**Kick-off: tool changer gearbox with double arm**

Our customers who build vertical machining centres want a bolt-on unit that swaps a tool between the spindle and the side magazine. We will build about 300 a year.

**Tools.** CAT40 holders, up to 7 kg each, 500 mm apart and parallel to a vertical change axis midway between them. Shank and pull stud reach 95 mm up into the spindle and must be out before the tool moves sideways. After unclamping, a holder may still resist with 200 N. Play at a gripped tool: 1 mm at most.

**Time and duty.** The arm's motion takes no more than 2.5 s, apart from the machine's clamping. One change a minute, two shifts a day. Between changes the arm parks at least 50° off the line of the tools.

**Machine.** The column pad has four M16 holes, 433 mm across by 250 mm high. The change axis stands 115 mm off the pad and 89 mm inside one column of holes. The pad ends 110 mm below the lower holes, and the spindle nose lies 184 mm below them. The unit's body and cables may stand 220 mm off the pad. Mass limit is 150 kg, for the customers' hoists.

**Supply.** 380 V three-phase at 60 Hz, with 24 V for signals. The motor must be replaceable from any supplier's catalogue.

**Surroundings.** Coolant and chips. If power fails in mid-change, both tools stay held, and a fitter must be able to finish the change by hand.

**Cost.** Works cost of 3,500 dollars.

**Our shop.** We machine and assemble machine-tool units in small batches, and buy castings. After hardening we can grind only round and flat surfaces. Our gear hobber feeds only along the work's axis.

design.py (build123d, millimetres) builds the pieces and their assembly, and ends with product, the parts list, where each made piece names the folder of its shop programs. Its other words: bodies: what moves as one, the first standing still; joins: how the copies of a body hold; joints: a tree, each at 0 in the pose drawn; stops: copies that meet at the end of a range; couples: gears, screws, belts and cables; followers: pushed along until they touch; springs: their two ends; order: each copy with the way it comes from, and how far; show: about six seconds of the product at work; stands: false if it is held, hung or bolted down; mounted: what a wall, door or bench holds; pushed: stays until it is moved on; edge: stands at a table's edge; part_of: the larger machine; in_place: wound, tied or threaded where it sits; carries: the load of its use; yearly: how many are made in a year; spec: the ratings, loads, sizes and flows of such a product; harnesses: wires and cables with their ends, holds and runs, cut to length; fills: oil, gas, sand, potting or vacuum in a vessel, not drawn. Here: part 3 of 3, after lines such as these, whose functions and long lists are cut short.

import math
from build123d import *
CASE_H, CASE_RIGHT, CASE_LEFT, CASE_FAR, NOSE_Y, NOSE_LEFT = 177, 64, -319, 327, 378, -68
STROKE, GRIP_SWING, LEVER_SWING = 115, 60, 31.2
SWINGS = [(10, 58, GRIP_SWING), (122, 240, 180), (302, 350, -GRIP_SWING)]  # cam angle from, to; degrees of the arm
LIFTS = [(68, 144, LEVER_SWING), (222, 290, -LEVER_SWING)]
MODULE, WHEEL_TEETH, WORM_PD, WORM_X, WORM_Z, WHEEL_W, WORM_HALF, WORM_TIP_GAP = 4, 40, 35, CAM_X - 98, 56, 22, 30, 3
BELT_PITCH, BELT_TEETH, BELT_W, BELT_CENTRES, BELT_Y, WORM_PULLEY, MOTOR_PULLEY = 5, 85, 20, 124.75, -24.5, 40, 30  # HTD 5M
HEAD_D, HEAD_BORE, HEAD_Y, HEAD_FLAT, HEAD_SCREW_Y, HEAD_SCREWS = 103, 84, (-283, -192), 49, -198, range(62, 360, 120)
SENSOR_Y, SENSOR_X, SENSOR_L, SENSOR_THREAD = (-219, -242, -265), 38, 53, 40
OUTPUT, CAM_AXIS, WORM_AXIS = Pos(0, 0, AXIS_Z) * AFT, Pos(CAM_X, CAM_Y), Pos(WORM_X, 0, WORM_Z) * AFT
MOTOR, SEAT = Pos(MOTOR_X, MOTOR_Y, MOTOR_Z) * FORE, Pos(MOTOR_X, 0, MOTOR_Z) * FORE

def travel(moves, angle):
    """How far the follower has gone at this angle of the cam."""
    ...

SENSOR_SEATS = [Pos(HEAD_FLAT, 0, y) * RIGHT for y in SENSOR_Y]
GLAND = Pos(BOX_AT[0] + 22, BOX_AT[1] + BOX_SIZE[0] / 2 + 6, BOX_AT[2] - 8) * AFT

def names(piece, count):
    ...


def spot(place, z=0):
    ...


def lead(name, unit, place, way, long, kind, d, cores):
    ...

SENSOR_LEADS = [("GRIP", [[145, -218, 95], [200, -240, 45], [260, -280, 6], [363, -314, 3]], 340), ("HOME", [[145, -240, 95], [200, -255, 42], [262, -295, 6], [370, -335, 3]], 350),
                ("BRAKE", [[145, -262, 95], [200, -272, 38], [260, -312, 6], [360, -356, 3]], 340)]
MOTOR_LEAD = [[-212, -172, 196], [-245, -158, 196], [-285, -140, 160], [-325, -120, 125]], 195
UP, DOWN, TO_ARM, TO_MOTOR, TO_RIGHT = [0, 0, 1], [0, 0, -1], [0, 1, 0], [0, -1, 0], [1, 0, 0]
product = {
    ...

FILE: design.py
    "show": [{"move": {"motor": a * WHEEL_TEETH * WORM_PULLEY / MOTOR_PULLEY, "swing": travel(SWINGS, a), "lever": travel(LIFTS, a)}, "seconds": 6 / 180, "steady": True}
             for a in range(2, 362, 2)],
    "carries": [{"on": [c], "newtons": 70, "way": TO_ARM} for c in names("Claw", 2)],
    "fills": [{"in": "Case-1", "of": "mineral oil", "litres": 6.8},  # to the sight glass in service; the worm and the cam dip into it
              {"in": "Worm cartridge-1", "of": "lithium grease", "litres": 0.03}, {"in": "Turret cartridge-1", "of": "lithium grease", "litres": 0.08}],
    "harnesses": [
        *[lead(f"Sensor lead {k + 1}", f"Sensor-{k + 1}", OUTPUT * SENSOR_SEATS[k] * Pos(0, 0, SENSOR_X + SENSOR_L - HEAD_FLAT), way, long, "3x0.25 cable", 4.3,
               [("+24V", "brown", 0.2), ("0V", "blue", 0.02), (signal, "black", 0.2)]) for k, (signal, way, long) in enumerate(SENSOR_LEADS)],
        lead("Motor lead", "Motor-1", MOTOR * GLAND, *MOTOR_LEAD, "4x0.75 grey cable", 6.4, [("U", "red", 1.1), ("V", "white", 1.1), ("W", "black", 1.1), ("PE", "green-yellow", 0)])],
    "spec": {
        "volts": 380, "watts": 370, "size": [656, 884, CASE_H], "grams": 133000,  # fuses and overload relay are in the machine's cabinet
        "mates": [["Motor seat-1", "IEC 71 B5 bell", spot(MOTOR), TO_MOTOR], ["Claw-1", "gripper for the 63.55 V-flange"], ["Claw-2", "gripper for the 63.55 V-flange"],
                  ["Case-1", "four slotted feet for bolts into the column"]],
        "work": [{"drive": "lever", "by": "motor", "out": "plunge", "travel": STROKE, "newtons": 500, "rated": 150000}],
        "loads": [*[{"on": c, "newtons": 250, "way": TO_MOTOR} for c in names("Claw", 2)], {"joint": "swing", "newton_metres": 60}, {"joint": "motor", "newton_metres": 2.05}]},
}
